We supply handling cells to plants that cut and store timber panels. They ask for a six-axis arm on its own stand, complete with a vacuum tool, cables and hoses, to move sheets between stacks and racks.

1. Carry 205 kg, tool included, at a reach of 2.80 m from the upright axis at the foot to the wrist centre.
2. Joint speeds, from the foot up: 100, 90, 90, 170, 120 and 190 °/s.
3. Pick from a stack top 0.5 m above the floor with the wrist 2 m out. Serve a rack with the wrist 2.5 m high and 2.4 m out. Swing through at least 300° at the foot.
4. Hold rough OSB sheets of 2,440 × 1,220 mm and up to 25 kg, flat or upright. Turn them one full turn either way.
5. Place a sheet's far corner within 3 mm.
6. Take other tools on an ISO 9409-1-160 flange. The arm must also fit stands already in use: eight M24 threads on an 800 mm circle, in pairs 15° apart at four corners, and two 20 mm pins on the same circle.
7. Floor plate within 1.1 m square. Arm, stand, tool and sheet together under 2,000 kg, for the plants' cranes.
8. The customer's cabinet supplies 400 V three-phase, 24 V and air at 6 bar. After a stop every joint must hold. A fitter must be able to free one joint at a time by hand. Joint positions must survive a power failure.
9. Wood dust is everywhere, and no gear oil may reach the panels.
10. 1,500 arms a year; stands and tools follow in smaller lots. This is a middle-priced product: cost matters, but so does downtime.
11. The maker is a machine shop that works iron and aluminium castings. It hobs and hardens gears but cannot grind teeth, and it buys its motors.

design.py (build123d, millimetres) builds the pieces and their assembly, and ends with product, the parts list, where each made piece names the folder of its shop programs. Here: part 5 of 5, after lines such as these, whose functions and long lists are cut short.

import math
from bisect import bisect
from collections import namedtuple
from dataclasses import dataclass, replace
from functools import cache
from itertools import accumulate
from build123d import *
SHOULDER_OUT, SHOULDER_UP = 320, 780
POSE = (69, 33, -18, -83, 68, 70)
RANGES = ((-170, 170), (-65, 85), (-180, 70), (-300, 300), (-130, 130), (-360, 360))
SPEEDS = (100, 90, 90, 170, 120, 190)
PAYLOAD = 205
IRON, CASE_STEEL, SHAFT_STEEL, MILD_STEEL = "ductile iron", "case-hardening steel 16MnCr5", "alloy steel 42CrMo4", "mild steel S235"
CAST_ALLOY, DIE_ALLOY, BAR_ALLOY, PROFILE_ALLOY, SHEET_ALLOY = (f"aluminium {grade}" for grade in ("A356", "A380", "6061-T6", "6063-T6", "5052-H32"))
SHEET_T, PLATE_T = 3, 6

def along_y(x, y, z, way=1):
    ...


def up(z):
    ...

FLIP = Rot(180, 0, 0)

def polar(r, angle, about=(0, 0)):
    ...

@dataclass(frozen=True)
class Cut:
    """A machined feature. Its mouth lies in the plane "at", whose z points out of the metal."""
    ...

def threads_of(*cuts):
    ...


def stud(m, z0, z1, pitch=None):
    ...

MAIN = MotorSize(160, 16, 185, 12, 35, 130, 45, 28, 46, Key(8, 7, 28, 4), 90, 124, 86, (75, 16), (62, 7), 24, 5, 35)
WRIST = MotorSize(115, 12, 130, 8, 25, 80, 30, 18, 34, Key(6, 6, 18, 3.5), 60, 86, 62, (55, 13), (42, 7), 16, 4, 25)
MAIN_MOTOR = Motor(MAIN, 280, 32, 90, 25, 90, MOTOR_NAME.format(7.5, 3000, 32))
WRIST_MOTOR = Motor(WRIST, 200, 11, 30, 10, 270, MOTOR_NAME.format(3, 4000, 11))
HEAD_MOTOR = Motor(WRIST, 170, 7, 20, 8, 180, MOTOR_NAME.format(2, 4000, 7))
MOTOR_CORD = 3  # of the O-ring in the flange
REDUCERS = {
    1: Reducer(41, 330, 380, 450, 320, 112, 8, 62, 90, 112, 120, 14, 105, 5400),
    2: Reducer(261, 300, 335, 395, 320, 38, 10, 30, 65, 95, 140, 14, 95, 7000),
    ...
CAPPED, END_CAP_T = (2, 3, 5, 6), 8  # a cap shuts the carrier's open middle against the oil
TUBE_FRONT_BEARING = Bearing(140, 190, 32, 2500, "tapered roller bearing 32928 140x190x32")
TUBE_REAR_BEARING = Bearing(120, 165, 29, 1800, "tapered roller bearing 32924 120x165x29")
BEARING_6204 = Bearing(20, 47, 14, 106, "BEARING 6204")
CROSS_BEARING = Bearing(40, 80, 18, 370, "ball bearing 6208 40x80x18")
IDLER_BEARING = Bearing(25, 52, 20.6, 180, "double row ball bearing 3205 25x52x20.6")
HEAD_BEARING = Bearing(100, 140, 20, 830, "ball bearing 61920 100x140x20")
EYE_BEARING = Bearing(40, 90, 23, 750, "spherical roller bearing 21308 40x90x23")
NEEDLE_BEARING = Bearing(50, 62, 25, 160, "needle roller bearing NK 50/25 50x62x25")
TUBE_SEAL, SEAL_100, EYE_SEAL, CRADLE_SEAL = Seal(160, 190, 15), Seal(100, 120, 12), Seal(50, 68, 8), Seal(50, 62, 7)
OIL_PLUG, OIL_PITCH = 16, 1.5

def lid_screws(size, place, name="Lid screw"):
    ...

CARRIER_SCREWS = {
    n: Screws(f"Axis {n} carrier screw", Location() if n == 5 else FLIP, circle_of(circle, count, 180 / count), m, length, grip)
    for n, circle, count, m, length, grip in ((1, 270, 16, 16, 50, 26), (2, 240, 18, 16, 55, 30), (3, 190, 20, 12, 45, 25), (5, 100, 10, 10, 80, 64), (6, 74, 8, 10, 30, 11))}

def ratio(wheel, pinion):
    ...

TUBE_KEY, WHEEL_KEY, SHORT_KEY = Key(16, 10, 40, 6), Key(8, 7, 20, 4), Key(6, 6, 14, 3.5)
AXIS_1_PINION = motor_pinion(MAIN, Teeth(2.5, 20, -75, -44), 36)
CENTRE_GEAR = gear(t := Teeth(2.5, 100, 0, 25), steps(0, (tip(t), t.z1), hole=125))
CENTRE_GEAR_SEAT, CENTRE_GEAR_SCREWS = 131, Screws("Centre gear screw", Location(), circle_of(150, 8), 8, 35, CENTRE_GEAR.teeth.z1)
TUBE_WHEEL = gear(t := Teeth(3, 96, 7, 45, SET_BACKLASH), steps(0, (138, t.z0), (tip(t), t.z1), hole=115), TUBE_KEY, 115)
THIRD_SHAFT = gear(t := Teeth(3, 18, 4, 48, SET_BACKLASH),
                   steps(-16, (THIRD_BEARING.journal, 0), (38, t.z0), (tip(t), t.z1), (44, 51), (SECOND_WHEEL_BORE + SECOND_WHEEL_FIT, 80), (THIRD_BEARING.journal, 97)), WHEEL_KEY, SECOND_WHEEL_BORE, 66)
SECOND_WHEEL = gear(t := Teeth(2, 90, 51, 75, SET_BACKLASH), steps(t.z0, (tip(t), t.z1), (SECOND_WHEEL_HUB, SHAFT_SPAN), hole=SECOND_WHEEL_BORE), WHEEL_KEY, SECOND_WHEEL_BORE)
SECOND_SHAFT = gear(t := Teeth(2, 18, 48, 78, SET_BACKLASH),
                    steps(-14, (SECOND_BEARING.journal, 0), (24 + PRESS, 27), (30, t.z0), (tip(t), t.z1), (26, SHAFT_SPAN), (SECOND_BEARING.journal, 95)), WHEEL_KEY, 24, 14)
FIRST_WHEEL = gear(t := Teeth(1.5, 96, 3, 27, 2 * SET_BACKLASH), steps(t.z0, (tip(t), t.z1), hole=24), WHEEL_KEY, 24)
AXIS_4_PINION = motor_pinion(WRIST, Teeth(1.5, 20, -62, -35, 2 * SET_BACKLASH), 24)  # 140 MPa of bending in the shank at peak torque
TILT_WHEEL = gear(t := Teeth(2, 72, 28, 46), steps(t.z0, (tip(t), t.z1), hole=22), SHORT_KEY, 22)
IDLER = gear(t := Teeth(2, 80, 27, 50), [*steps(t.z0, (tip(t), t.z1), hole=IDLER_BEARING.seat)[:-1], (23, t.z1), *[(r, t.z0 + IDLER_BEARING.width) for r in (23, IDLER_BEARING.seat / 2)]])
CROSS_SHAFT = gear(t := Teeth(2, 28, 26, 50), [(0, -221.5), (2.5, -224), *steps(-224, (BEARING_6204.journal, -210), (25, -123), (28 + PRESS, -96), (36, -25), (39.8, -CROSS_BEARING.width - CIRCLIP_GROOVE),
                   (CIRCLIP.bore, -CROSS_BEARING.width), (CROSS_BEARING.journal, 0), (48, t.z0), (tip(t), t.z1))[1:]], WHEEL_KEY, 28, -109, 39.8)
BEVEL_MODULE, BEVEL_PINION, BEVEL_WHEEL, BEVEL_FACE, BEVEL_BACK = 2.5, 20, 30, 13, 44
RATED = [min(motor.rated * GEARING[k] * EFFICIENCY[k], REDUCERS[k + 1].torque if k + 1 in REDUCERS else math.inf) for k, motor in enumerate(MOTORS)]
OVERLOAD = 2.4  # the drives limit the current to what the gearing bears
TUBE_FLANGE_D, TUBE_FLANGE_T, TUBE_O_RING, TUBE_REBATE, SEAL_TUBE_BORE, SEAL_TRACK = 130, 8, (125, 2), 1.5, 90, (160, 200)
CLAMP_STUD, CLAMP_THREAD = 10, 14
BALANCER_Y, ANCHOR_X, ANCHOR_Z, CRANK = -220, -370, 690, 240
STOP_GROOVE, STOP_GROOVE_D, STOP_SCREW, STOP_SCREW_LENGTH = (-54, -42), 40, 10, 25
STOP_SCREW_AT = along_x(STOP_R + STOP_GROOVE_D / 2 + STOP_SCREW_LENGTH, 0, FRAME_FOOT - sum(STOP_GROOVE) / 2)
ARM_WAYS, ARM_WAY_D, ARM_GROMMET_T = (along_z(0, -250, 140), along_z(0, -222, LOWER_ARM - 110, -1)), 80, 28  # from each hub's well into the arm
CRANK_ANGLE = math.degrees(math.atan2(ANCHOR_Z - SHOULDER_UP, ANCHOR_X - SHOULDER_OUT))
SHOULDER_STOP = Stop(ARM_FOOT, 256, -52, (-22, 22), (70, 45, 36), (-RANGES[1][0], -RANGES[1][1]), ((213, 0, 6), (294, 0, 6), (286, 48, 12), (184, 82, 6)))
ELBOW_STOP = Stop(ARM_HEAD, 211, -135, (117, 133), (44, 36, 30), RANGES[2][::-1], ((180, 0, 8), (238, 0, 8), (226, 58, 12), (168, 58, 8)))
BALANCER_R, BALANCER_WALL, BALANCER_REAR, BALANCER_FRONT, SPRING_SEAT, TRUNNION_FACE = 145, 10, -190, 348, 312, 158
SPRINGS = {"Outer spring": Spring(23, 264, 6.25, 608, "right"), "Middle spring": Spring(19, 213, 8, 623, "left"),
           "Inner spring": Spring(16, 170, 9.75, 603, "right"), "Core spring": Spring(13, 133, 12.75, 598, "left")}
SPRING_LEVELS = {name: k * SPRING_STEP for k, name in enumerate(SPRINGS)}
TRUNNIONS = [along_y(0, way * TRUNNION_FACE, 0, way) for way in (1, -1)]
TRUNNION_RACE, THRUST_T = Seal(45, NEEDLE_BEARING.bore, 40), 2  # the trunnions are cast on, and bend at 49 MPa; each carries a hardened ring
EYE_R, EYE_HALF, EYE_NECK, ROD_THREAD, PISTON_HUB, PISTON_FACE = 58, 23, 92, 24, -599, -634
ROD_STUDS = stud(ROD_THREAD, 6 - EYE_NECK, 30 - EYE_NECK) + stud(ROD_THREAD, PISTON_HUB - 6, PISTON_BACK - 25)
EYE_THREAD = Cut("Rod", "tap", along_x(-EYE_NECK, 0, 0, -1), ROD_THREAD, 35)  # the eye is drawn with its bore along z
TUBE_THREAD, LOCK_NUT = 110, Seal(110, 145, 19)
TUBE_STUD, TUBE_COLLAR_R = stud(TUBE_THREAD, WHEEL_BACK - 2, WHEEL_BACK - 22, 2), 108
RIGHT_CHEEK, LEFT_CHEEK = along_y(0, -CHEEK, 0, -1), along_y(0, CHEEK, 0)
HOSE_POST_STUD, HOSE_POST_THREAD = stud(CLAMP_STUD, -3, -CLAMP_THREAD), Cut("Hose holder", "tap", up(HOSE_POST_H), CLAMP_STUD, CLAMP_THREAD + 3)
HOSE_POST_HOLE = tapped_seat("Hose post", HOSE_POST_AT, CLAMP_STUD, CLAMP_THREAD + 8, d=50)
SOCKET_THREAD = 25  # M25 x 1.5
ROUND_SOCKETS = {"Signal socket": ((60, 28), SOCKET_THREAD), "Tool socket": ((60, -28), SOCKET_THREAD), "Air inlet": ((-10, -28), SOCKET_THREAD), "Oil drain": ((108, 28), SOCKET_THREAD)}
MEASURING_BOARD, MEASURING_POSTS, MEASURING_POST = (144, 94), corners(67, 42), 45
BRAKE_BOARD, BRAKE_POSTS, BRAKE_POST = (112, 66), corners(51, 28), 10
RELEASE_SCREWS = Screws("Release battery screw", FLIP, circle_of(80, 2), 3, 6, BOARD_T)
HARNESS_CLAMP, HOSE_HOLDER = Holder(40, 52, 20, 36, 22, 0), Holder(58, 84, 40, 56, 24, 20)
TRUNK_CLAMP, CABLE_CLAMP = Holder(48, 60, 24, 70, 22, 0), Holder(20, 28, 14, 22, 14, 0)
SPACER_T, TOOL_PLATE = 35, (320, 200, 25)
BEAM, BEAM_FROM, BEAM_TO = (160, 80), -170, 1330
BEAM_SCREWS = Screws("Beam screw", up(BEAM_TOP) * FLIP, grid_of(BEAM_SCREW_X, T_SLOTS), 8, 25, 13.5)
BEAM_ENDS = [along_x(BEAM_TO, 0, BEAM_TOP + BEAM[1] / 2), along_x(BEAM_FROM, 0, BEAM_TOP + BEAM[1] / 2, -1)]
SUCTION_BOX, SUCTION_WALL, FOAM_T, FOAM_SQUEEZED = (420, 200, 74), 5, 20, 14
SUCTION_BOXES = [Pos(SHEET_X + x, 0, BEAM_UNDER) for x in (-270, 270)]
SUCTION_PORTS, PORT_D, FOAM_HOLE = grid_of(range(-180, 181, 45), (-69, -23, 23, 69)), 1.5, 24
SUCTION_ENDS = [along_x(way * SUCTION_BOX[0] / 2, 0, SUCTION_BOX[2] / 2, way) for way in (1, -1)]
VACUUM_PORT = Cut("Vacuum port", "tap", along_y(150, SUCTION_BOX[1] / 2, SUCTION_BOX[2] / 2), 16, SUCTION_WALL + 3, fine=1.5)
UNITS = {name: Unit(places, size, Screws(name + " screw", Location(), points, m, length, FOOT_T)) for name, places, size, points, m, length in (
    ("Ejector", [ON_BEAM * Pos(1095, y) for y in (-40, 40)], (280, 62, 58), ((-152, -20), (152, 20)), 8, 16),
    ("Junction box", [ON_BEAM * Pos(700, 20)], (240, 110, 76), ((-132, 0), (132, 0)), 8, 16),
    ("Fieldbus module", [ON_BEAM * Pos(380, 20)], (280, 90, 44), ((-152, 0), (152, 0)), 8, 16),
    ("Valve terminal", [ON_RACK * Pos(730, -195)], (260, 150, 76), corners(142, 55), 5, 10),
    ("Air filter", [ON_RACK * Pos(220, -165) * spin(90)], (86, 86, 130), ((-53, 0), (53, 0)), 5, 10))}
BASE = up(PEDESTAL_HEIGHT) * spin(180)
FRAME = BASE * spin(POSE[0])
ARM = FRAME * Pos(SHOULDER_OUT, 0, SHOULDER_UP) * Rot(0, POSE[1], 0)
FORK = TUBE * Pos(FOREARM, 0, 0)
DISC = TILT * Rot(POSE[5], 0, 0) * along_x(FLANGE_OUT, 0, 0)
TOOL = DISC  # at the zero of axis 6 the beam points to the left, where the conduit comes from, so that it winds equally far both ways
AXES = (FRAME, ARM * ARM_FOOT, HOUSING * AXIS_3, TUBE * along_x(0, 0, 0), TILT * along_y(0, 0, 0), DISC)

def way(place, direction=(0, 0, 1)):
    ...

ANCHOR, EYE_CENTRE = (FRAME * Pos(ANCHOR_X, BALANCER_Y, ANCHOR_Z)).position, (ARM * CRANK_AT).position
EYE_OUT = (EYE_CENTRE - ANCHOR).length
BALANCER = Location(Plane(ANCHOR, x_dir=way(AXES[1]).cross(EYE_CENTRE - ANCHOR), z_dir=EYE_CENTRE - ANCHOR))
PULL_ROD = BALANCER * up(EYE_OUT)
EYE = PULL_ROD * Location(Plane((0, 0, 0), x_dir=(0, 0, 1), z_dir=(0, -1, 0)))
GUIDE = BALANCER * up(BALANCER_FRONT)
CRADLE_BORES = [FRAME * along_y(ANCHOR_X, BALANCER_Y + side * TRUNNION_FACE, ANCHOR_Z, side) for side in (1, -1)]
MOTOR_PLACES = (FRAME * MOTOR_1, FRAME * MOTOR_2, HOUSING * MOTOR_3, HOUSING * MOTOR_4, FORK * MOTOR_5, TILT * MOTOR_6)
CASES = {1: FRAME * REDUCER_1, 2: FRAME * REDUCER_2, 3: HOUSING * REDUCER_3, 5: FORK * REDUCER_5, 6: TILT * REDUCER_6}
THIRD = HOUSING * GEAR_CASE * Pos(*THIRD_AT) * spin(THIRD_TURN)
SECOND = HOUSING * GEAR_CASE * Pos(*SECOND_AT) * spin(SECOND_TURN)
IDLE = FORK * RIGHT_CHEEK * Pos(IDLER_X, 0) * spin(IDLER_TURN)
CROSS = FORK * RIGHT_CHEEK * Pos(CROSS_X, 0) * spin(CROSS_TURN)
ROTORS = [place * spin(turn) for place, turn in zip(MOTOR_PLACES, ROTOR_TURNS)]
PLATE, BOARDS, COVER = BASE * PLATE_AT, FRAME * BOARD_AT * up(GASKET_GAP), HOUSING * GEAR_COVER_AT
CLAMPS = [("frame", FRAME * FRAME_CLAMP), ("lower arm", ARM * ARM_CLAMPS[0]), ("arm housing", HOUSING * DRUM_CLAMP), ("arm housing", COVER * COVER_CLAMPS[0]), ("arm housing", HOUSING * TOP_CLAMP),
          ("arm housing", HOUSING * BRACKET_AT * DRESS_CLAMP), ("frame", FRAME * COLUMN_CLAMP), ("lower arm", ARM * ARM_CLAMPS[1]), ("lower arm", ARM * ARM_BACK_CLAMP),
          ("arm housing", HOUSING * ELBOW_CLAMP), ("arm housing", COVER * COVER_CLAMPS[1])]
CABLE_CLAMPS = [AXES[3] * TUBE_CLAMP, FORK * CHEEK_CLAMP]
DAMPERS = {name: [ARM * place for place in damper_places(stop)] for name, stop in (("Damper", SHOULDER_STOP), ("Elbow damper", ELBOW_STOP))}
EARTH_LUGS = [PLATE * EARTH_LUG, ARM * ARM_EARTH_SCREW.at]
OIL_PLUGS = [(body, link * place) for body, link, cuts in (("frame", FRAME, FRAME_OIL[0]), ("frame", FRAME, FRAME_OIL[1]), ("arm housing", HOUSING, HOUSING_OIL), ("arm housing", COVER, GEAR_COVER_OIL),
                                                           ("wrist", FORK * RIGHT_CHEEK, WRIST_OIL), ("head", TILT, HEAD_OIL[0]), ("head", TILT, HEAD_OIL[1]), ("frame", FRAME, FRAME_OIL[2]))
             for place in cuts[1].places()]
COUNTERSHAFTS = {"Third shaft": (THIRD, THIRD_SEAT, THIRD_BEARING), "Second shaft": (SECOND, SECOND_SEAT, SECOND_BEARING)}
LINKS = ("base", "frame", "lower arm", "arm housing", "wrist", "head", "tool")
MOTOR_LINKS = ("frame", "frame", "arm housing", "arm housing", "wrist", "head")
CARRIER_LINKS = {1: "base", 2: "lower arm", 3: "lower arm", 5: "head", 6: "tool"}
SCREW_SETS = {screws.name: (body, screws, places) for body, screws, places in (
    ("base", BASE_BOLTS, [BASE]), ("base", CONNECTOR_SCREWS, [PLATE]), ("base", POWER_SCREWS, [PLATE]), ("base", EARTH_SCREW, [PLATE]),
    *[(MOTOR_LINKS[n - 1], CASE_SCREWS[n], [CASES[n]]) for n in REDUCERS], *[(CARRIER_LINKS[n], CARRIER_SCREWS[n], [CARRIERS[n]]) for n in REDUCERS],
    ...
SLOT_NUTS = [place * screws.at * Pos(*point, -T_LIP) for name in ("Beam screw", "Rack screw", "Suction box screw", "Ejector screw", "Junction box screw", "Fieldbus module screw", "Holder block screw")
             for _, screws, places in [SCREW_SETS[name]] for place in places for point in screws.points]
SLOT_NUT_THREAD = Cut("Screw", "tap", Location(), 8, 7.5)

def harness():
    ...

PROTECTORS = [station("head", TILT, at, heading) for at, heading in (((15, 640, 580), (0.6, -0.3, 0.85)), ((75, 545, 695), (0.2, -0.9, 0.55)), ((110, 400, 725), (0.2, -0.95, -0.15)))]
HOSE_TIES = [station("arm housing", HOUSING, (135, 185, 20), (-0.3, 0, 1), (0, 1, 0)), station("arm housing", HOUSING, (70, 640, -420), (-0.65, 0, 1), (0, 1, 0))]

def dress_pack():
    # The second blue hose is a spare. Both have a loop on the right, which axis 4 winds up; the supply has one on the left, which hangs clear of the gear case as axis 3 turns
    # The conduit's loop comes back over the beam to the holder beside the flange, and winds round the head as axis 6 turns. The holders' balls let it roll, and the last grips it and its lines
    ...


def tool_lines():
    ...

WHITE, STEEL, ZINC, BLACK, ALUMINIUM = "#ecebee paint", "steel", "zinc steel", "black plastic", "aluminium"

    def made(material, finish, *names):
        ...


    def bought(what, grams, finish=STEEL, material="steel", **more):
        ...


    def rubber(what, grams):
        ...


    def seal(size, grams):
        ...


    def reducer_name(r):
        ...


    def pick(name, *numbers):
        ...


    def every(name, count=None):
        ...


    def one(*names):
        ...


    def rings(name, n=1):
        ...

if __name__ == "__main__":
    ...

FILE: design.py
    def motor_names(k):
        """The copies of a motor unit that stand still, and its rotor."""
        kind, n = (("Main", k + 1), ("Wrist", k - 2), ("Head", 1))[(k > 2) + (k > 4)]
        return [*[f"{kind} motor {part}-{n}" for part in ("stator", "seal", "brake", "resolver", "socket", "connector")], *pick(f"{kind} motor bearing", 2 * n - 1, 2 * n)], f"{kind} motor rotor-{n}"

    def motor_fitting(k, what):
        return f"{('Main', 'Wrist')[k > 2]} {what}-{k % 3 + 1}"

    def case_names(n):
        return [f"Axis {n} reducer case-1", f"Axis {n} reducer seal-1", *every(f"Axis {n} main bearing", 2)]

    PINIONS = one("Axis 1 pinion", "Axis 2 reducer input", "Axis 3 reducer input", "Axis 4 pinion", "Bevel pinion", "Axis 6 reducer input")
    MOTOR_KINDS = {"Main": MAIN_MOTOR, "Wrist": WRIST_MOTOR, "Head": HEAD_MOTOR}
    BEARINGS = {"Tube front bearing": TUBE_FRONT_BEARING, "Tube rear bearing": TUBE_REAR_BEARING, "Bearing 6204": BEARING_6204,
                "Cross bearing": CROSS_BEARING, "Idler bearing": IDLER_BEARING, "Head bearing": HEAD_BEARING, "Eye bearing": EYE_BEARING}

    pieces = {
        **made(MILD_STEEL, WHITE, "Pedestal foot", "Pedestal shell", "Pedestal top", "Board cover", "Button guard", "End plate", "Press cover"),
        **made(IRON, WHITE, "Base", "Frame", "Lower arm", "Balancer housing", "Cradle bracket", "Rod eye", "Arm housing", "Arm tube", "Tilting head"),
        **made(CAST_ALLOY, WHITE, "Gear cover", "Wrist body", "Wrist gear cover", "Wrist cable cover"), **made(DIE_ALLOY, WHITE, "Main motor lid", "Wrist motor lid"),
        **made(CASE_STEEL, STEEL, "Axis 1 pinion", "Centre gear", "Tube wheel", "Third shaft", "Second wheel", "Second shaft", "First wheel", "Axis 4 pinion", "Tilt wheel", "Idler", "Cross shaft"),
        **made(SHAFT_STEEL, STEEL, "Piston", "Idler stud", "Head trunnion", "Seal tube", "Eye sleeve", "Third shaft sleeve", "Second shaft sleeve"), **made(SHAFT_STEEL, "chrome", "Piston rod"),
        **made(SHAFT_STEEL, "blackened steel", "Tool disc", "Eye shaft", "Eye cover", "Guide sleeve"), **made(SHAFT_STEEL, WHITE, "Stop pin"),
        **made(MILD_STEEL, ZINC, "Connector plate", "Eye washer", "Bearing retainer", "Dress bracket"), **made("spring steel", "blackened steel", *SPRINGS),
        **made("PA6", BLACK, "Cable tube", "Cable guide"), **made("FR4", "green plastic", "Measuring board", "Brake board"),
        **made(BAR_ALLOY, ALUMINIUM, "Hose post", "Holder block", "Tool spacer", "Tool plate"), **made(PROFILE_ALLOY, ALUMINIUM, "Tool beam", "Suction box"),
        **made(SHEET_ALLOY, "black paint", "Beam cap", "Suction cap"), **made(SHEET_ALLOY, ALUMINIUM, "Valve rack"), **made("foam", "black rubber", "Foam pad"),
        **made("rubber NBR", "black rubber", "Main lid gasket", "Wrist lid gasket", "Board gasket", "Suction gasket"),
        **{name: {"bought": f"{'ISO4017' if screws.m == 24 else 'ISO4762'} M{screws.m}x{screws.length}", "finish": ZINC} for name, (_, screws, _) in SCREW_SETS.items()},
        **{f"{name} {side}": bought(bearing.name, bearing.grams / 2) for name, bearing in BEARINGS.items() for side in ("inner", "outer")},
        **{f"{kind} motor {part}": bought(motor.name, 1000 * share * motor.kg, finish) for kind, motor in MOTOR_KINDS.items()
           for part, share, finish in (("stator", 0.583, WHITE), ("rotor", 0.28, STEEL), ("bearing", 0.01, STEEL), ("brake", 0.1, "blackened steel"),
                                       ("resolver", 0.008, "copper"), ("socket", 0.004, BLACK), ("connector", 0.004, BLACK))},
        **{f"{kind} motor seal": bought(motor.name, 1000 * 0.001 * motor.kg, "black rubber", "rubber FKM") for kind, motor in MOTOR_KINDS.items()},
        **{f"Axis {n} {part}": bought(reducer_name(r), 1000 * share * r.kg, finish) for n, r in REDUCERS.items()
           for part, share, finish in (("reducer case", 0.3, WHITE), ("reducer carrier", 0.63, STEEL), ("main bearing", 0.025, STEEL), ("reducer input", 0.02, STEEL))},
        **{f"Axis {n} reducer seal": rubber(reducer_name(r), r.carrier / 3) for n, r in REDUCERS.items()},
        **{name: bought("parallel key DIN 6885 A {}x{}x{}".format(*key), key.width * key.height * key.length / 135)
           for name, key in (("Main pinion key", MAIN.key), ("Wrist pinion key", WRIST.key), ("Tube key", TUBE_KEY), ("Wheel key", WHEEL_KEY), ("Tilt key", SHORT_KEY))},
        "Bevel pinion": bought("hardened and lapped bevel gear pair, module 2.5, 20 and 30 teeth", 200), "Bevel wheel": bought("hardened and lapped bevel gear pair, module 2.5, 20 and 30 teeth", 330),
        "Main motor O-ring": {"bought": f"ORING {MAIN.spigot + 6}x{MOTOR_CORD}"}, "Wrist motor O-ring": {"bought": f"ORING {WRIST.spigot + 6}x{MOTOR_CORD}"}, "Eye O-ring": {"bought": "ORING 85x3"},
        "Cable tube O-ring": {"bought": "ORING {}x{}".format(*TUBE_O_RING)}, **{f"Axis {n} oil cap": rubber(f"sealing end cap {REDUCERS[n].hole}x8 NBR", REDUCERS[n].hole / 4) for n in CAPPED},
        "Column grommet": rubber("split cable grommet for a 64 hole, with eight ways", 80), "Column plug": rubber("rubber plug for a 38 hole", 28),
        "Arm grommet": rubber("split cable grommet for an 80 hole, with a rounded bore of 40", 120), "Trunnion grommet": rubber("split cable grommet for a 56 hole, with two ways", 55),
        "Lip seal": seal(SEAL_100, 45), "Tube seal": seal(TUBE_SEAL, 130), "Eye seal": seal(EYE_SEAL, 18), "Cradle seal": seal(CRADLE_SEAL, 10), "Cradle cap": rubber("sealing end cap 62x8 NBR", 20),
        "Cradle bearing": bought(NEEDLE_BEARING.name, NEEDLE_BEARING.grams), "Thrust washer": bought("bronze thrust washer 50x90x2", 70, "bronze", "phosphor bronze"),
        "Trunnion race": bought("hardened inner ring IR {}x{}x{}".format(*TRUNNION_RACE), 115), "Stop pin screw": {"bought": f"ISO4026 M{STOP_SCREW}x{STOP_SCREW_LENGTH}", "finish": ZINC},
        "Guide bush": bought("wrapped plain bush 50x55x40", 125, "bronze", "phosphor bronze"),
        "Guide pin": {"bought": "ISO2338 20x50"}, "Dowel": {"bought": "ISO2338 8x24"}, "Tool dowel": {"bought": "ISO2338 12x70"},

        "Diamond guide pin": bought("hardened diamond locating pin 20x50, shank m6, head g6", 100), "Diamond pin": bought("hardened diamond locating pin 8x24, shank m6, head g6", 7),
        "Base washer": {"bought": "ISO7089 M24"}, "Circlip": bought("retaining clip DIN 471 40x1.75", 6, "blackened steel", "spring steel", flexible=True), "Idler washer": bought("hardened washer 8.4x30x3", 15),
        "Piston nut": bought("self-locking nut M24", 130, threads=threads_of(Cut("Rod", "tap", up(24), ROD_THREAD, 24))),
        "Lock nut": bought("self-locking slotted nut M110x2, 145x19", 970, threads=threads_of(Cut("Tube", "tap", up(LOCK_NUT.width), TUBE_THREAD, LOCK_NUT.width, fine=2))),
        "Earth washer": bought("toothed lock washer DIN 6798 A 6.4", 0.3, ZINC), "Earth nut": {"bought": "ISO4032 M6"}, "Earth lug": bought("ring terminal M6 for 4 mm2", 2, "copper", "copper"),
        "Socket nut": bought("lock nut M25x1.5", 14, ZINC, threads=threads_of(Cut("Socket", "tap", up(5), SOCKET_THREAD, 5, fine=1.5))),
        "Slot nut": bought("T-slot nut M8 for slot 8, with a sprung ball that keeps its place", 12, ZINC, threads=threads_of(SLOT_NUT_THREAD)),
        "Oil plug": bought("oil plug M16x1.5 with sealing ring", 38, ZINC, threads=stud(OIL_PLUG, 0, -12, OIL_PITCH)),
        "Power socket": bought("heavy-duty power socket, size 24 B, 500 V 70 A, keyed", 380, "dark grey paint", "aluminium"),
        **{name: bought(what, 90, "dark grey paint", "brass", threads=stud(SOCKET_THREAD, PLATE_T, -9, 1.5)) for name, what in (
            ("Signal socket", "round signal socket, 12 poles, 50 V, keyed, M25 bulkhead"), ("Tool socket", "round socket, 17 poles, 250 V 5 A, keyed, M25 bulkhead"),
            ("Air inlet", "bulkhead air coupling for 12 hose, 16 bar, M25"), ("Oil drain", "self-closing oil drain coupling for 14 hose, M25 bulkhead"), ("Dress coupling", "dress pack bulkhead coupling M25"))},
        **{name: bought(f"hexagon spacer M3x{length}, male and female", length / 5, "brass", "brass", threads=stud(3, 0, -SHEET_T) + threads_of(Cut("Screw", "tap", up(length), 3, 6)))
           for name, length in (("Long board post", MEASURING_POST), ("Short board post", BRAKE_POST))},
        "Button cap": bought("silicone push button cap for a 12 hole", 1, "light grey plastic", "silicone"),
        "Release battery": bought("24 V battery of 20 NiMH cells AAA, 0.8 Ah, with charger and blocking diode", 300, BLACK, "PC", threads=threads_of(RELEASE_SCREWS.tapped())),
        **{name: bought("polyurethane block buffer {}x{}x{} on a steel base".format(*stop.size), grams, "light grey plastic", "TPU") for name, stop, grams in (("Damper", SHOULDER_STOP, 250), ("Elbow damper", ELBOW_STOP, 110))},
        **{name: bought(f"harness ring clamp {size.bore} on an M10 stud", grams, ZINC, threads=stud(CLAMP_STUD, 0, -CLAMP_THREAD))
           for name, size, grams in (("Trunk clamp", TRUNK_CLAMP, 190), ("Harness clamp", HARNESS_CLAMP, 90), ("Cable clamp", CABLE_CLAMP, 40))},
        "Conduit protector": bought("split wear ring for 54 conduit", 70, BLACK, "PA6"), "Hose tie": bought("cable tie, 9 wide", 3, BLACK, "PA6"), "Clamp nut": {"bought": "ISO4035 M10"},
        "Hose holder": bought("ball-joint hose holder for 54 conduit on an M10 stud", 300, "dark grey paint", "aluminium", threads=stud(CLAMP_STUD, 0, -CLAMP_THREAD)),
        "Drain fitting": bought("hose fitting M16x1.5 for 14 oil hose, with sealing ring", 45, ZINC, threads=stud(OIL_PLUG, 0, -9, OIL_PITCH)),
        "Vacuum fitting": bought("push-in fitting M16x1.5 for 14 hose, with sealing ring", 45, "brass", "brass", threads=stud(VACUUM_PORT.d, 0, -7, 1.5)),
        "Ejector": bought("multi-stage vacuum ejector, 6 bar, with silencer, check valve, blow-off port and vacuum switch", 1100, ALUMINIUM, "aluminium"),
        "Junction box": bought("junction box 24 V with three-way gland, terminals and air manifold", 1400, "#20282a plastic", "PC"),
        "Fieldbus module": bought("fieldbus module 24 V, 16 M12 ports", 700, "dark grey plastic", "PA6"),
        "Valve terminal": bought("valve terminal 24 V, 8 double solenoid valves", 2800, BLACK, "aluminium"),
        "Air filter": bought("filter regulator G1/2, 16 bar", 800, "#24489a plastic", "aluminium"),
        "Timber sheet": bought("OSB sheet 2440 x 1220 x 11", 20500, "pine", "OSB", prop=True)}
    for kind, motor in MOTOR_KINDS.items():
        pieces[f"{kind} motor stator"]["threads"] = threads_of(lid_screws(motor.size, up(motor.length)).tapped())
    for side, share in (("inner", 0.25), ("outer", 0.75)):
        pieces[f"Bearing 6204 {side}"] = {"bought": BEARING_6204.name}
        for name, (_, _, bearing) in COUNTERSHAFTS.items():
            pieces[f"{name} bearing {side}"] = bought(bearing.name, share * bearing.grams)
    for n in (2, 3):
        pieces[f"Axis {n} reducer input"]["grams"] = 600
    for n in (1, 2, 3, 6):
        pieces[f"Axis {n} reducer carrier"]["threads"] = threads_of(CARRIER_SCREWS[n].tapped())
    for name, threads in {"Axis 1 reducer input": threads_of(CENTRE_GEAR_SCREWS.on(up(CENTRE_GEAR_SEAT)).tapped()),
                          "Piston rod": ROD_STUDS, "Rod eye": threads_of(EYE_THREAD), "Arm tube": TUBE_STUD, "Hose post": HOSE_POST_STUD, "Wrist cable cover": threads_of(HOSE_POST_HOLE[1])}.items():
        pieces[name]["threads"] = threads

    bodies = {
        "base": [],
        "frame": [*one("Frame", "Stop pin", "Stop pin screw", "Lip seal", "Column grommet", "Column plug", "Board cover", "Button guard", "Board gasket", "Measuring board", "Release battery", "Brake board"),
                  *every("Long board post", 4), *every("Short board post", 4), *every("Button cap", 6),
                  *[copy for name in ("Cradle bracket", "Thrust washer", "Cradle seal", "Cradle bearing", "Cradle cap") for copy in every(name, 2)]],
        "lower arm": [*one("Lower arm", "Eye shaft", "Eye sleeve", "Eye washer", "Eye bearing inner"), *every("Damper", 2), *every("Elbow damper", 2), *every("Arm grommet", 2), "Earth lug-2", "Earth washer-3"],
        "arm housing": [*one("Arm housing", "Gear cover", "Tube front bearing outer", "Tube rear bearing outer", "Tube seal", "Dress bracket", "Clamp nut"), "Lip seal-2", *one("Dowel", "Diamond pin"), *every("Hose tie", 2),
                        *[copy for name in COUNTERSHAFTS for what in ("sleeve", "bearing outer") for copy in every(f"{name} {what}", 2)], *every("Dress coupling", 3), *pick("Socket nut", 5, 6, 7)],
        "wrist": [*one("Arm tube", "Tube front bearing inner", "Tube rear bearing inner", "Tube key", "Tube wheel", "Lock nut", "Cable guide", "Wrist body", "Cross bearing outer", "Bearing retainer", "Idler stud",
                       "Idler bearing inner", "Idler washer", "Wrist gear cover", "Wrist cable cover", "Hose post", "Head bearing outer", "Bearing 6204 outer"),
                  "Lip seal-3", "Dowel-2", "Tube key-2", *every("Hose holder", 2), *every("Cable clamp", 2)],
        "head": one("Tilting head", "Head trunnion", "Head bearing inner", "Trunnion grommet") + every("Conduit protector", len(PROTECTORS)),
        "tool": [*one("Tool disc", "Tool dowel", "Tool spacer", "Tool plate", "Tool beam", "Valve rack", "Holder block", "Timber sheet"), *every("Slot nut", len(SLOT_NUTS)), *every("Suction cap", 4),
                 *every("Suction gasket", 4), "Dowel-3", "Diamond pin-2", "Hose holder-3",
                 *[copy for name in ("Beam cap", "Suction box", "Foam pad", "Vacuum fitting") for copy in every(name, 2)], *[copy for name, unit in UNITS.items() for copy in every(name, len(unit.places))]],
        "balancer": [*one("Balancer housing", "End plate", "Press cover", "Guide sleeve", *SPRINGS), *every("Trunnion race", 2), *every("Guide bush", 2)],
        "balancer rod": [*one("Piston rod", "Piston", "Piston nut", "Rod eye", "Eye cover", "Eye O-ring", "Eye bearing outer"), *every("Eye seal", 2)],
        "centre gear": one("Axis 1 reducer input", "Centre gear"),
        "third shaft": [*one("Third shaft", "Second wheel", "Wheel key"), *every("Third shaft bearing inner", 2)],
        "second shaft": [*one("Second shaft", "First wheel"), "Wheel key-2", *every("Second shaft bearing inner", 2)],
        "tilt wheel": one("Axis 5 reducer input", "Tilt wheel", "Tilt key"),
        "idler": one("Idler", "Idler bearing outer"),
        "cross shaft": [*one("Cross shaft", "Bevel wheel", "Cross bearing inner", "Circlip"), "Wheel key-3", "Bearing 6204 inner-1"],
        **{f"rotor {k + 1}": [motor_names(k)[1], PINIONS[k], motor_fitting(k, "pinion key")] for k in range(6)}}
    for k, link in enumerate(MOTOR_LINKS):
        bodies[link] += [*motor_names(k)[0], *(motor_fitting(k, what) for what in ("motor lid", "lid gasket", "motor O-ring"))]
    for n in REDUCERS:
        bodies[MOTOR_LINKS[n - 1]] += case_names(n)
        bodies[CARRIER_LINKS[n]] += one(f"Axis {n} reducer carrier") + one(f"Axis {n} oil cap") * (n in CAPPED)
    for name, (link, _, _) in SCREW_SETS.items():
        bodies[link] += every(name)
    for name, fittings in (("Oil plug", OIL_PLUGS), ("Harness clamp", CLAMPS)):
        for n, (link, _) in enumerate(fittings, 1):
            bodies[link] += pick(name, n)

    PRESSED = {
        "Pedestal top-1": one("Guide pin", "Diamond guide pin"), "Frame-1": one("Lip seal", "Column grommet", "Column plug"), "Balancer housing-1": every("Trunnion race", 2), "Guide sleeve-1": every("Guide bush", 2),
        **{f"Cradle bracket-{n}": [f"Cradle {what}-{n}" for what in ("seal", "bearing", "cap")] for n in (1, 2)},
        "Rod eye-1": ["Eye bearing outer-1", "Eye cover-1", "Eye seal-2"], "Eye cover-1": one("Eye seal"), "Eye shaft-1": one("Lower arm"),
        "Arm housing-1": one("Tube front bearing outer", "Tube rear bearing outer", "Tube seal", "Third shaft sleeve", "Second shaft sleeve", "Dowel", "Diamond pin"),
        "Gear cover-1": ["Lip seal-2", "Third shaft sleeve-2", "Second shaft sleeve-2"], "Arm tube-1": one("Tube front bearing inner", "Tube rear bearing inner", "Tube wheel"),
        **{f"{name} sleeve-{n}": [f"{name} bearing outer-{n}"] for name in COUNTERSHAFTS for n in (1, 2)}, "Lower arm-1": every("Arm grommet", 2), "Tool plate-1": ["Dowel-3", "Diamond pin-2"],
        "Third shaft-1": ["Second wheel-1", *every("Third shaft bearing inner", 2)], "Second shaft-1": ["First wheel-1", *every("Second shaft bearing inner", 2)],
        "Cross shaft-1": ["Bevel wheel-1", "Cross bearing inner-1", "Bearing 6204 inner-1"], "Idler-1": one("Idler bearing outer"), "Idler stud-1": one("Idler bearing inner"),
        "Wrist body-1": ["Cross bearing outer-1", "Head bearing outer-1", "Bearing 6204 outer-1", "Lip seal-3", "Dowel-2"], "Axis 5 reducer input-1": one("Tilt wheel"),
        "Head trunnion-1": one("Head bearing inner", "Trunnion grommet"), "Tool disc-1": one("Tool dowel"), **{f"Axis {n} reducer carrier-1": one(f"Axis {n} oil cap") for n in CAPPED},
        **{motor_names(k)[1]: [PINIONS[k]] for k in range(6)}}  # the keyed pinions are shrunk in cold, so that no force goes through a motor's bearings

    def hinge(name, on, moves, place, **more):
        return {"name": name, "type": "hinge", "on": on, "moves": moves, "at": place.position, "axis": way(place), **more}

    def eye_from_anchor(lean):
        return Vector(polar(CRANK, CRANK_ANGLE - lean, (SHOULDER_OUT - ANCHOR_X, SHOULDER_UP - ANCHOR_Z)))

    def mesh(follows, drive, turns, a, b, **more):
        return {"follows": follows, "drive": drive, "ratio": turns, "between": one(a, b), **more}

    def reduction(follows, n, sense):
        return mesh(follows, f"axis {n}", sense * REDUCERS[n].ratio, f"Axis {n} reducer input", f"Axis {n} reducer carrier", unit=True)

    def put(copies, place, travel=150, direction=(0, 0, 1)):
        return {"put": [copies] if isinstance(copies, str) else copies, "from": way(place, direction), "travel": travel}

    def first(*copies):
        return {"put": list(copies)}

    def group(name, *steps):
        return {"group": name, "steps": list(steps)}

    def screw_in(name, n=0):
        _, screws, places = SCREW_SETS[name]
        count = len(screws.points)
        return put(every(name)[n * count:(n + 1) * count], places[n] * screws.at, screws.length + 20)

    def from_the_side(name, copies=None, sunk=0, fan=1):
        """Under an overhang each screw is brought in level, then run home."""
        _, screws, (place,) = SCREW_SETS[name]
        return [{"put": [copy], "path": [way(place * screws.at) * (screws.length + sunk + 5), way(place * screws.at, (fan * x, y)).normalized() * 500]}
                for copy, (x, y) in zip(copies or every(name), screws.points)]

    def pinion_group(k):
        return group(f"pinion {k + 1}", first(PINIONS[k]), put(motor_fitting(k, "pinion key"), ROTORS[k], 20, (1, 0, 0)))

    def mount_motor(k):
        still, rotor = motor_names(k)
        name, place = f"motor {k + 1}", MOTOR_PLACES[k]
        return [group(name, first(*still, rotor), pinion_group(k), put(f"@pinion {k + 1}", place * FLIP, 60), put(motor_fitting(k, "motor O-ring"), place * FLIP)),
                put("@" + name, place, 330), screw_in(f"Motor {k + 1} screw"), *[put(motor_fitting(k, what), place, 60) for what in ("lid gasket", "motor lid")], screw_in(f"Lid {k + 1} screw")]

    def reducer(n):
        return [*case_names(n), f"Axis {n} reducer carrier-1", *one(f"Axis {n} reducer input") * (n in (1, 5))]

    def mount_reducer(n, place, travel=150):
        return [group(f"reducer {n}", first(*reducer(n)), put(f"Axis {n} oil cap-1", CASES[n] * FLIP, 20)), put(f"@reducer {n}", place, travel), screw_in(f"Axis {n} case screw")]

    def oil_plugs(*numbers):
        return [put(f"Oil plug-{n}", OIL_PLUGS[n - 1][1], 40) for n in numbers]

    def clamps(*numbers):
        return [put(f"Harness clamp-{n}", CLAMPS[n - 1][1], 220 if n in (2, 8) else 20) for n in numbers]

    def dampers(name, screws):
        return [step for n, place in enumerate(DAMPERS[name]) for step in (put(f"{name}-{n + 1}", place, 40), screw_in(screws, n))]

    def sleeves(n, place):
        return [step for name in COUNTERSHAFTS for step in (group(f"{name} seat {n}", first(f"{name} sleeve-{n}"), put(f"{name} bearing outer-{n}", place, 30)), put(f"@{name} seat {n}", place))]

    def bulkheads(names, nuts, place):
        return [put(names, place, 50), put(pick("Socket nut", *nuts), place * FLIP, 40)]

    def cradle(n):
        bore_at = CRADLE_BORES[n - 1]
        return [group(f"cradle {n}", first(f"Cradle bracket-{n}"), put(f"Cradle bearing-{n}", bore_at, 60), put(f"Cradle seal-{n}", bore_at * FLIP, 30), put(f"Cradle cap-{n}", bore_at, 30)),
                put(f"Thrust washer-{n}", bore_at, 60), put(f"@cradle {n}", bore_at, 80)]

    def suction(n):
        at = TOOL * SUCTION_BOXES[n]
        return [group(f"suction box {n + 1}", first(f"Suction box-{n + 1}"), put(f"Vacuum fitting-{n + 1}", at * VACUUM_PORT.at, 30),
                      *[step for e, end in enumerate(SUCTION_ENDS) for step in (*[put(f"Suction {what}-{2 * n + e + 1}", at * end, 30) for what in ("gasket", "cap")], screw_in("Suction cap screw", 2 * n + e))],
                      put(f"Foam pad-{n + 1}", TOOL, 40)),
                put(f"@suction box {n + 1}", TOOL), *[screw_in("Suction box screw", 2 * n + side) for side in (0, 1)]]

    RIGHT, LEFT, AFT = FORK * RIGHT_CHEEK, FORK * LEFT_CHEEK, AXES[3] * FLIP
    order = [
        first("Pedestal foot-1"), put("Pedestal shell-1", BASE), put("Pedestal top-1", BASE), put(one("Guide pin", "Diamond guide pin"), BASE, 60),
        group("turret", first("Frame-1"), put("Lip seal-1", FRAME * FLIP), put("Column grommet-1", FRAME, 40, (-1, 0, 0)), put("Column plug-1", BOARDS, 40),
              group("first reducer", first(*reducer(1)), put("Centre gear-1", FRAME, 60), screw_in("Centre gear screw")),
              put("@first reducer", FRAME * FLIP), screw_in("Axis 1 case screw"), put("Stop pin-1", FRAME * FLIP, 120), put("Stop pin screw-1", FRAME * STOP_SCREW_AT, 40), *clamps(1, 7),
              group("tube", first("Seal tube-1"), put("Cable tube O-ring-1", BASE, 230)), put("@tube", BASE * FLIP, 260), put("Cable tube-1", BASE * FLIP, 260),
              put("Base-1", BASE * FLIP), screw_in("Axis 1 carrier screw"), put(one("Trunk clamp", "Drain fitting"), BASE * FLIP, 200)),
        put("@turret", BASE), *from_the_side("Base bolt", every("Base washer", 8)), *from_the_side("Base bolt"), *mount_motor(0),
        *mount_reducer(2, CASES[2] * FLIP, 200),
        group("arm", first("Lower arm-1"), *dampers("Damper", "Shoulder damper screw"), *dampers("Elbow damper", "Elbow damper screw"), *clamps(2, 8, 9),
              *[put(f"Arm grommet-{n + 1}", ARM * at * FLIP, 45) for n, at in enumerate(ARM_WAYS)], *[put(copy, EARTH_LUGS[1], 280) for copy in ("Earth lug-2", "Earth washer-3")], screw_in("Arm earth screw")),
        put("@arm", AXES[1] * FLIP), screw_in("Axis 2 carrier screw"), *oil_plugs(1, 2, 3, 12), *mount_motor(1),
        # A bench press holds the piston down until the eye is on. A hydraulic press tool on the end plate's M10 holes then pushes the rod out until the eye shaft is in
        group("balancing device", first("Balancer housing-1"), *[put(f"Trunnion race-{n + 1}", BALANCER * at, 60) for n, at in enumerate(TRUNNIONS)],
              group("guide", first("Guide sleeve-1"), put("Guide bush-1", GUIDE * FLIP, 60), put("Guide bush-2", GUIDE, 60)), put("@guide", GUIDE, 200), screw_in("Guide screw"),
              put(one(*SPRINGS), GUIDE * FLIP, 520), group("piston", first("Piston rod-1"), put("Piston-1", GUIDE * FLIP, 90), put("Piston nut-1", GUIDE * FLIP, 60)), put("@piston", GUIDE * FLIP, 690),
              put("End plate-1", GUIDE * FLIP, 40), screw_in("End plate screw"),
              group("eye", first("Rod eye-1"), put(rings("Eye bearing"), EYE, 60), put("Eye seal-2", EYE * FLIP, 30),
                    group("eye cover", first("Eye cover-1"), put("Eye O-ring-1", EYE, 30), put("Eye seal-1", EYE, 30)), put("@eye cover", EYE, 40)),
              put("@eye", GUIDE, 60), *cradle(1), *cradle(2)),
        put("@balancing device", FRAME, 500, (-1, 0, 0)), screw_in("Cradle screw"), put("Eye shaft-1", AXES[1] * FLIP, 160), put("Eye sleeve-1", AXES[1], 60),
        put("Eye washer-1", AXES[1], 30), screw_in("Eye shaft screw"), put("Press cover-1", GUIDE * FLIP, 40), screw_in("Press cover screw"),
        # The tube goes in with its seal and front cone on. A split shim under its collar pushes the seal in flush, and is drawn out sideways
        group("upper arm", first("Arm housing-1"), put("Tube front bearing outer-1", AXES[3], 90), put("Tube rear bearing outer-1", AFT),
              group("forearm", first("Arm tube-1"), put("Tube seal-1", AFT, 560), put("Tube front bearing inner-1", AFT, 560)), put("@forearm", AXES[3], 560),
              put("Tube rear bearing inner-1", AFT), *sleeves(1, AFT), put("Tube key-1", AXES[3], 20, (1, 0, 0)), put("Tube key-2", AXES[3], 20, (-1, 0, 0)),
              put("Tube wheel-1", AFT), put("Lock nut-1", AFT), put("Cable clamp-1", CABLE_CLAMPS[0], 30),
              group("second stage", first("Second shaft-1"), put("Wheel key-2", SECOND, 20, (1, 0, 0)), put("First wheel-1", SECOND * FLIP, 60),
                    put("Second shaft bearing inner-1", SECOND * FLIP, 40), put("Second shaft bearing inner-2", SECOND, 40)),
              put("@second stage", AFT),
              group("third stage", first("Third shaft-1"), put("Wheel key-1", THIRD, 20, (1, 0, 0)), put("Second wheel-1", THIRD, 70),
                    put("Third shaft bearing inner-1", THIRD * FLIP, 40), put("Third shaft bearing inner-2", THIRD, 40)),
              put("@third stage", AFT), put(one("Dowel", "Diamond pin"), AFT, 40), group("rear cover", first("Gear cover-1"), put("Lip seal-2", AXES[3], 40), *sleeves(2, AXES[3]), *clamps(4, 11)),
              put("@rear cover", AFT, 80), screw_in("Gear cover screw"), put("Cable guide-1", AFT, 80), screw_in("Cable guide screw"), *mount_motor(3),
              *mount_reducer(3, CASES[3] * FLIP), *oil_plugs(4, 5, 6, 7), *clamps(3, 5, 10),
              group("bracket", first("Dress bracket-1"), *bulkheads(every("Dress coupling", 3), (5, 6, 7), AXES[2]), *clamps(6), put("Clamp nut-1", CLAMPS[5][1] * FLIP, 20)),
              put("@bracket", AXES[2], 60), screw_in("Dress bracket screw"), *mount_motor(2)),
        put("@upper arm", AXES[2], 200), screw_in("Axis 3 carrier screw"),
        group("wrist unit", first("Wrist body-1"),
              group("cross drive", first("Cross shaft-1"), put(rings("Cross bearing"), LEFT, 250), put("Circlip-1", LEFT, 230),
                    put("Wheel key-3", CROSS, 20, (1, 0, 0)), put("Bevel wheel-1", LEFT), put(rings("Bearing 6204"), LEFT, 40)),
              put("@cross drive", RIGHT, 260), put("Bearing retainer-1", RIGHT, 80), screw_in("Retainer screw"), *mount_motor(4), put("Lip seal-3", LEFT, 60),
              group("head unit", first("Tilting head-1"), *mount_reducer(6, DISC), *mount_motor(5), *oil_plugs(10, 11), put("Tool disc-1", DISC, 40), screw_in("Axis 6 carrier screw")),
              put("@head unit", DISC, 350), *mount_reducer(5, RIGHT), screw_in("Axis 5 carrier screw"),
              group("trunnion", first("Head trunnion-1"), put(rings("Head bearing"), RIGHT, 70)), put("@trunnion", LEFT, 90), screw_in("Head trunnion screw"),
              put("Tilt key-1", CASES[5], 20, (1, 0, 0)), put("Tilt wheel-1", RIGHT, 50), put("Idler stud-1", RIGHT, 40),
              group("idler gear", first("Idler-1"), put(rings("Idler bearing"), LEFT, 40)), put("@idler gear", RIGHT, 50), put("Idler washer-1", RIGHT, 20), screw_in("Idler screw"),
              put("Wrist gear cover-1", RIGHT, 90), screw_in("Wrist gear cover screw"), *oil_plugs(8, 9), put("Dowel-2", AFT, 40)),
        put("@wrist unit", AXES[3], 80), *from_the_side("Wrist screw"),
        put(["Cable clamp-2", "Trunnion grommet-1"], LEFT, 60), put("Wrist cable cover-1", LEFT, 80), screw_in("Wrist cable cover screw"), put("Hose post-1", LEFT, 40), put(every("Hose holder", 2), LEFT, 40),
        group("sockets", first("Connector plate-1"), put("Power socket-1", PLATE, 50), screw_in("Power socket screw"), *bulkheads(one(*ROUND_SOCKETS), (1, 2, 3, 4), PLATE),
              put("Earth washer-1", PLATE, 20), screw_in("Earth screw"), *[put(copy, PLATE * FLIP, 20) for copy in ("Earth lug-1", "Earth washer-2", "Earth nut-1")]),
        put("@sockets", PLATE, 60), screw_in("Connector plate screw"),
        group("boards", first("Board cover-1"), put(every("Button cap", 6), BOARDS, 20), put("Button guard-1", BOARDS, 20), screw_in("Button guard screw"),
              put(every("Short board post", 4) + every("Long board post", 4), BOARDS * FLIP, 20),
              put("Brake board-1", BOARDS * FLIP, 60), screw_in("Brake board screw"), group("measuring unit", first("Measuring board-1"), put("Release battery-1", BOARDS, 40), screw_in("Release battery screw")),
              put("@measuring unit", BOARDS * FLIP, 60), screw_in("Measuring board screw")),
        put("Board gasket-1", BOARDS, 20), put("@boards", BOARDS, 90), screw_in("Board cover screw"),
        put("Tool dowel-1", TOOL, 40), put("Tool spacer-1", TOOL, 90), put("Tool plate-1", TOOL, 60), screw_in("Tool screw"), put(["Dowel-3", "Diamond pin-2"], TOOL, 30),
        group("vacuum tool", first("Tool beam-1"), put(every("Slot nut", len(SLOT_NUTS)), TOOL, BEAM_TO - BEAM_FROM, (1, 0, 0)),
              *[step for e, end in enumerate(BEAM_ENDS) for step in (put(f"Beam cap-{e + 1}", TOOL * end, 30), screw_in("Beam cap screw", e))], *suction(0), *suction(1),
              put("Valve rack-1", TOOL * FLIP, 40), screw_in("Rack screw"),
              *[step for name, unit in UNITS.items() for n in range(len(unit.places)) for step in (put(f"{name}-{n + 1}", TOOL * FLIP, 40), screw_in(name + " screw", n))],
              put("Holder block-1", TOOL * FLIP, 40), screw_in("Holder block screw"), put("Hose holder-3", TOOL * FLIP, 40)),
        put("@vacuum tool", TOOL, 300), *from_the_side("Beam screw", sunk=TOOL_PLATE[2] - BEAM_SCREWS.grip, fan=0),
        *[put(f"{name}-{n}", place, 40, (1, 0, 0)) for name, places in (("Conduit protector", PROTECTORS), ("Hose tie", HOSE_TIES)) for n, (_, place) in enumerate(places, 1)], put("Timber sheet-1", TOOL)]

    def pose(seconds, *angles):
        return {"move": {f"axis {k + 1}": angle - POSE[k] for k, angle in enumerate(angles)}, "seconds": seconds}

    product = {
        "name": "Six-axis arm for timber sheets, 205 kg at 2.80 m",
        "yearly": 1500,  # of the arm; pedestal and tool are built in smaller lots
        "pieces": pieces,
        "bodies": bodies,
        "joins": [["Pedestal shell-1", "Pedestal foot-1", "weld"], ["Pedestal shell-1", "Pedestal top-1", "weld"],  # MAG, all round
                  *[[copy, host, "press"] for host, copies in PRESSED.items() for copy in copies], *[[f"Foam pad-{n}", f"Suction box-{n}", "glue"] for n in (1, 2)],
                  *[[cap, "Board cover-1", "snap"] for cap in every("Button cap", 6)]],
        "joints": [*[hinge(f"axis {k + 1}", LINKS[k], LINKS[k + 1], AXES[k], range=[end - POSE[k] for end in RANGES[k]]) for k in range(6)],
                   *[hinge(f"rotor {k + 1}", MOTOR_LINKS[k], f"rotor {k + 1}", ROTORS[k]) for k in range(6)],
                   *[hinge(name, on, name, place) for name, on, place in (("centre gear", "frame", CASES[1] * up(CENTRE_GEAR_SEAT)), ("third shaft", "arm housing", THIRD), ("second shaft", "arm housing", SECOND),
                                                                         ("tilt wheel", "wrist", RIGHT), ("idler", "wrist", IDLE), ("cross shaft", "wrist", CROSS))],
                   hinge("balancer swing", "frame", "balancer", BALANCER * along_y(0, 0, 0)),
                   {"name": "balancer stroke", "type": "slide", "on": "balancer", "moves": "balancer rod", "at": GUIDE.position, "axis": way(GUIDE),
                    "range": [eye_from_anchor(lean).length - EYE_OUT for lean in (0, RANGES[1][1])]}],
        "loops": [{"between": ["balancer rod", "lower arm"], "at": EYE_CENTRE, "axis": way(AXES[1])}],
        "springs": [{"copy": name + "-1", "from": ["balancer rod", (PULL_ROD * up(PISTON_FACE + z)).position], "to": ["balancer", (BALANCER * up(SPRING_SEAT + z)).position]}
                    for name, z in SPRING_LEVELS.items()],
        "couples": [reduction("centre gear", 1, -1), mesh("rotor 1", "centre gear", -ratio(CENTRE_GEAR, AXIS_1_PINION), "Axis 1 pinion", "Centre gear"),
                    reduction("rotor 2", 2, 1), reduction("rotor 3", 3, -1),
                    mesh("third shaft", "axis 4", ratio(TUBE_WHEEL, THIRD_SHAFT), "Third shaft", "Tube wheel"),
                    mesh("second shaft", "third shaft", -ratio(SECOND_WHEEL, SECOND_SHAFT), "Second shaft", "Second wheel"),
                    mesh("rotor 4", "second shaft", ratio(FIRST_WHEEL, AXIS_4_PINION), "Axis 4 pinion", "First wheel"),
                    reduction("tilt wheel", 5, -1), mesh("idler", "tilt wheel", -ratio(TILT_WHEEL, IDLER), "Idler", "Tilt wheel"),
                    mesh("cross shaft", "idler", -ratio(IDLER, CROSS_SHAFT), "Cross shaft", "Idler"),
                    mesh("rotor 5", "cross shaft", -BEVEL_WHEEL / BEVEL_PINION, "Bevel pinion", "Bevel wheel"), reduction("rotor 6", 6, -1)],
        "drives": [{"joint": f"axis {k + 1}", "by": [motor_names(k)[0][0], motor_names(k)[1]], "rated": round(torque, -1), "peak": round(OVERLOAD * torque, -1), "speed": SPEEDS[k], "brake": True}
                   for k, torque in enumerate(RATED)],
        "tools": [{"on": "Tool disc-1", "at": DISC.position, "payload_kg": PAYLOAD}],
        # Supply, all from the controller's cabinet, which fuses each rail, and whose two-channel stop and fence circuit cuts the drives and so closes the brakes:
        #   400 V three-phase from six servo drives, power socket: 23 A, and 55 A for seconds, to motors 1 to 3 (4 mm2, cables of 13); 8 A and 19 A to motors 4 to 6 (1 mm2, cables of 8)
        #   24 V, 6 A for the brakes, power socket: a pair in each power cable, and a ten-core cable to the brake board, whose six buttons feed one pair each
        #   24 V, 0.4 A for the measuring board and to charge the release battery, signal socket: the same cable carries its RS-485 link; a cable of 6 runs from the board to each resolver and PTC
        #   3 V from the measuring board's own cell when the 24 V fails: it goes on reading the resolvers in short pulses, and counts their turns
        #   24 V from the release battery when the supply fails: to the six buttons only, so that each brake stays closed until its button is pressed
        #   24 V, 2 A and fieldbus for the tool, tool socket: dress pack to the junction box and fieldbus module, which works the valves and reads the vacuum switches
        #   air at 6 bar, air inlet: dress pack, junction box, filter, valves for suction and blow-off, ejectors, suction boxes
        #   protective earth, power socket: wires to the earth screws of the connector plate and the lower arm, and a core in each power cable
        "cables": harness() + dress_pack() + tool_lines(),
        "order": order,
        "show": [pose(1.2, 40, 20, 0, 0, 70, 45), pose(1.2, 0, 62, 8, 0, 20, 35), pose(1, 0, 15, -10, 0, 85, 45), pose(1.8, -105, 10, -24.5, -63.5, 30, 60),
                 pose(0.8, -105, 10, -24.5, -63.5, 30, 150), pose(2, *POSE)],
        "carries": [{"on": ["Tool disc-1"], "newtons": round(9.81 * PAYLOAD)}],
        "spec": {"grams": 1260000 + 480000 + 70000,  # arm; pedestal, and tool with sheet, are estimates
                 "volts": 400, "mates": [["Tool disc-1", "PCD 160"], ["Base-1", "PCD 800"]],
                 "flows": [{"of": "air", "bar": 0.6, "bore": PORT_D, "in": (TOOL * at * Pos(*SUCTION_PORTS[0], SUCTION_BOX[2] + 4)).position,  # below the air's pressure, not above
                            "out": (TOOL * at * VACUUM_PORT.at * up(10)).position} for at in SUCTION_BOXES]},
        "stands": False,
        "mounted": ["Pedestal foot-1"]}
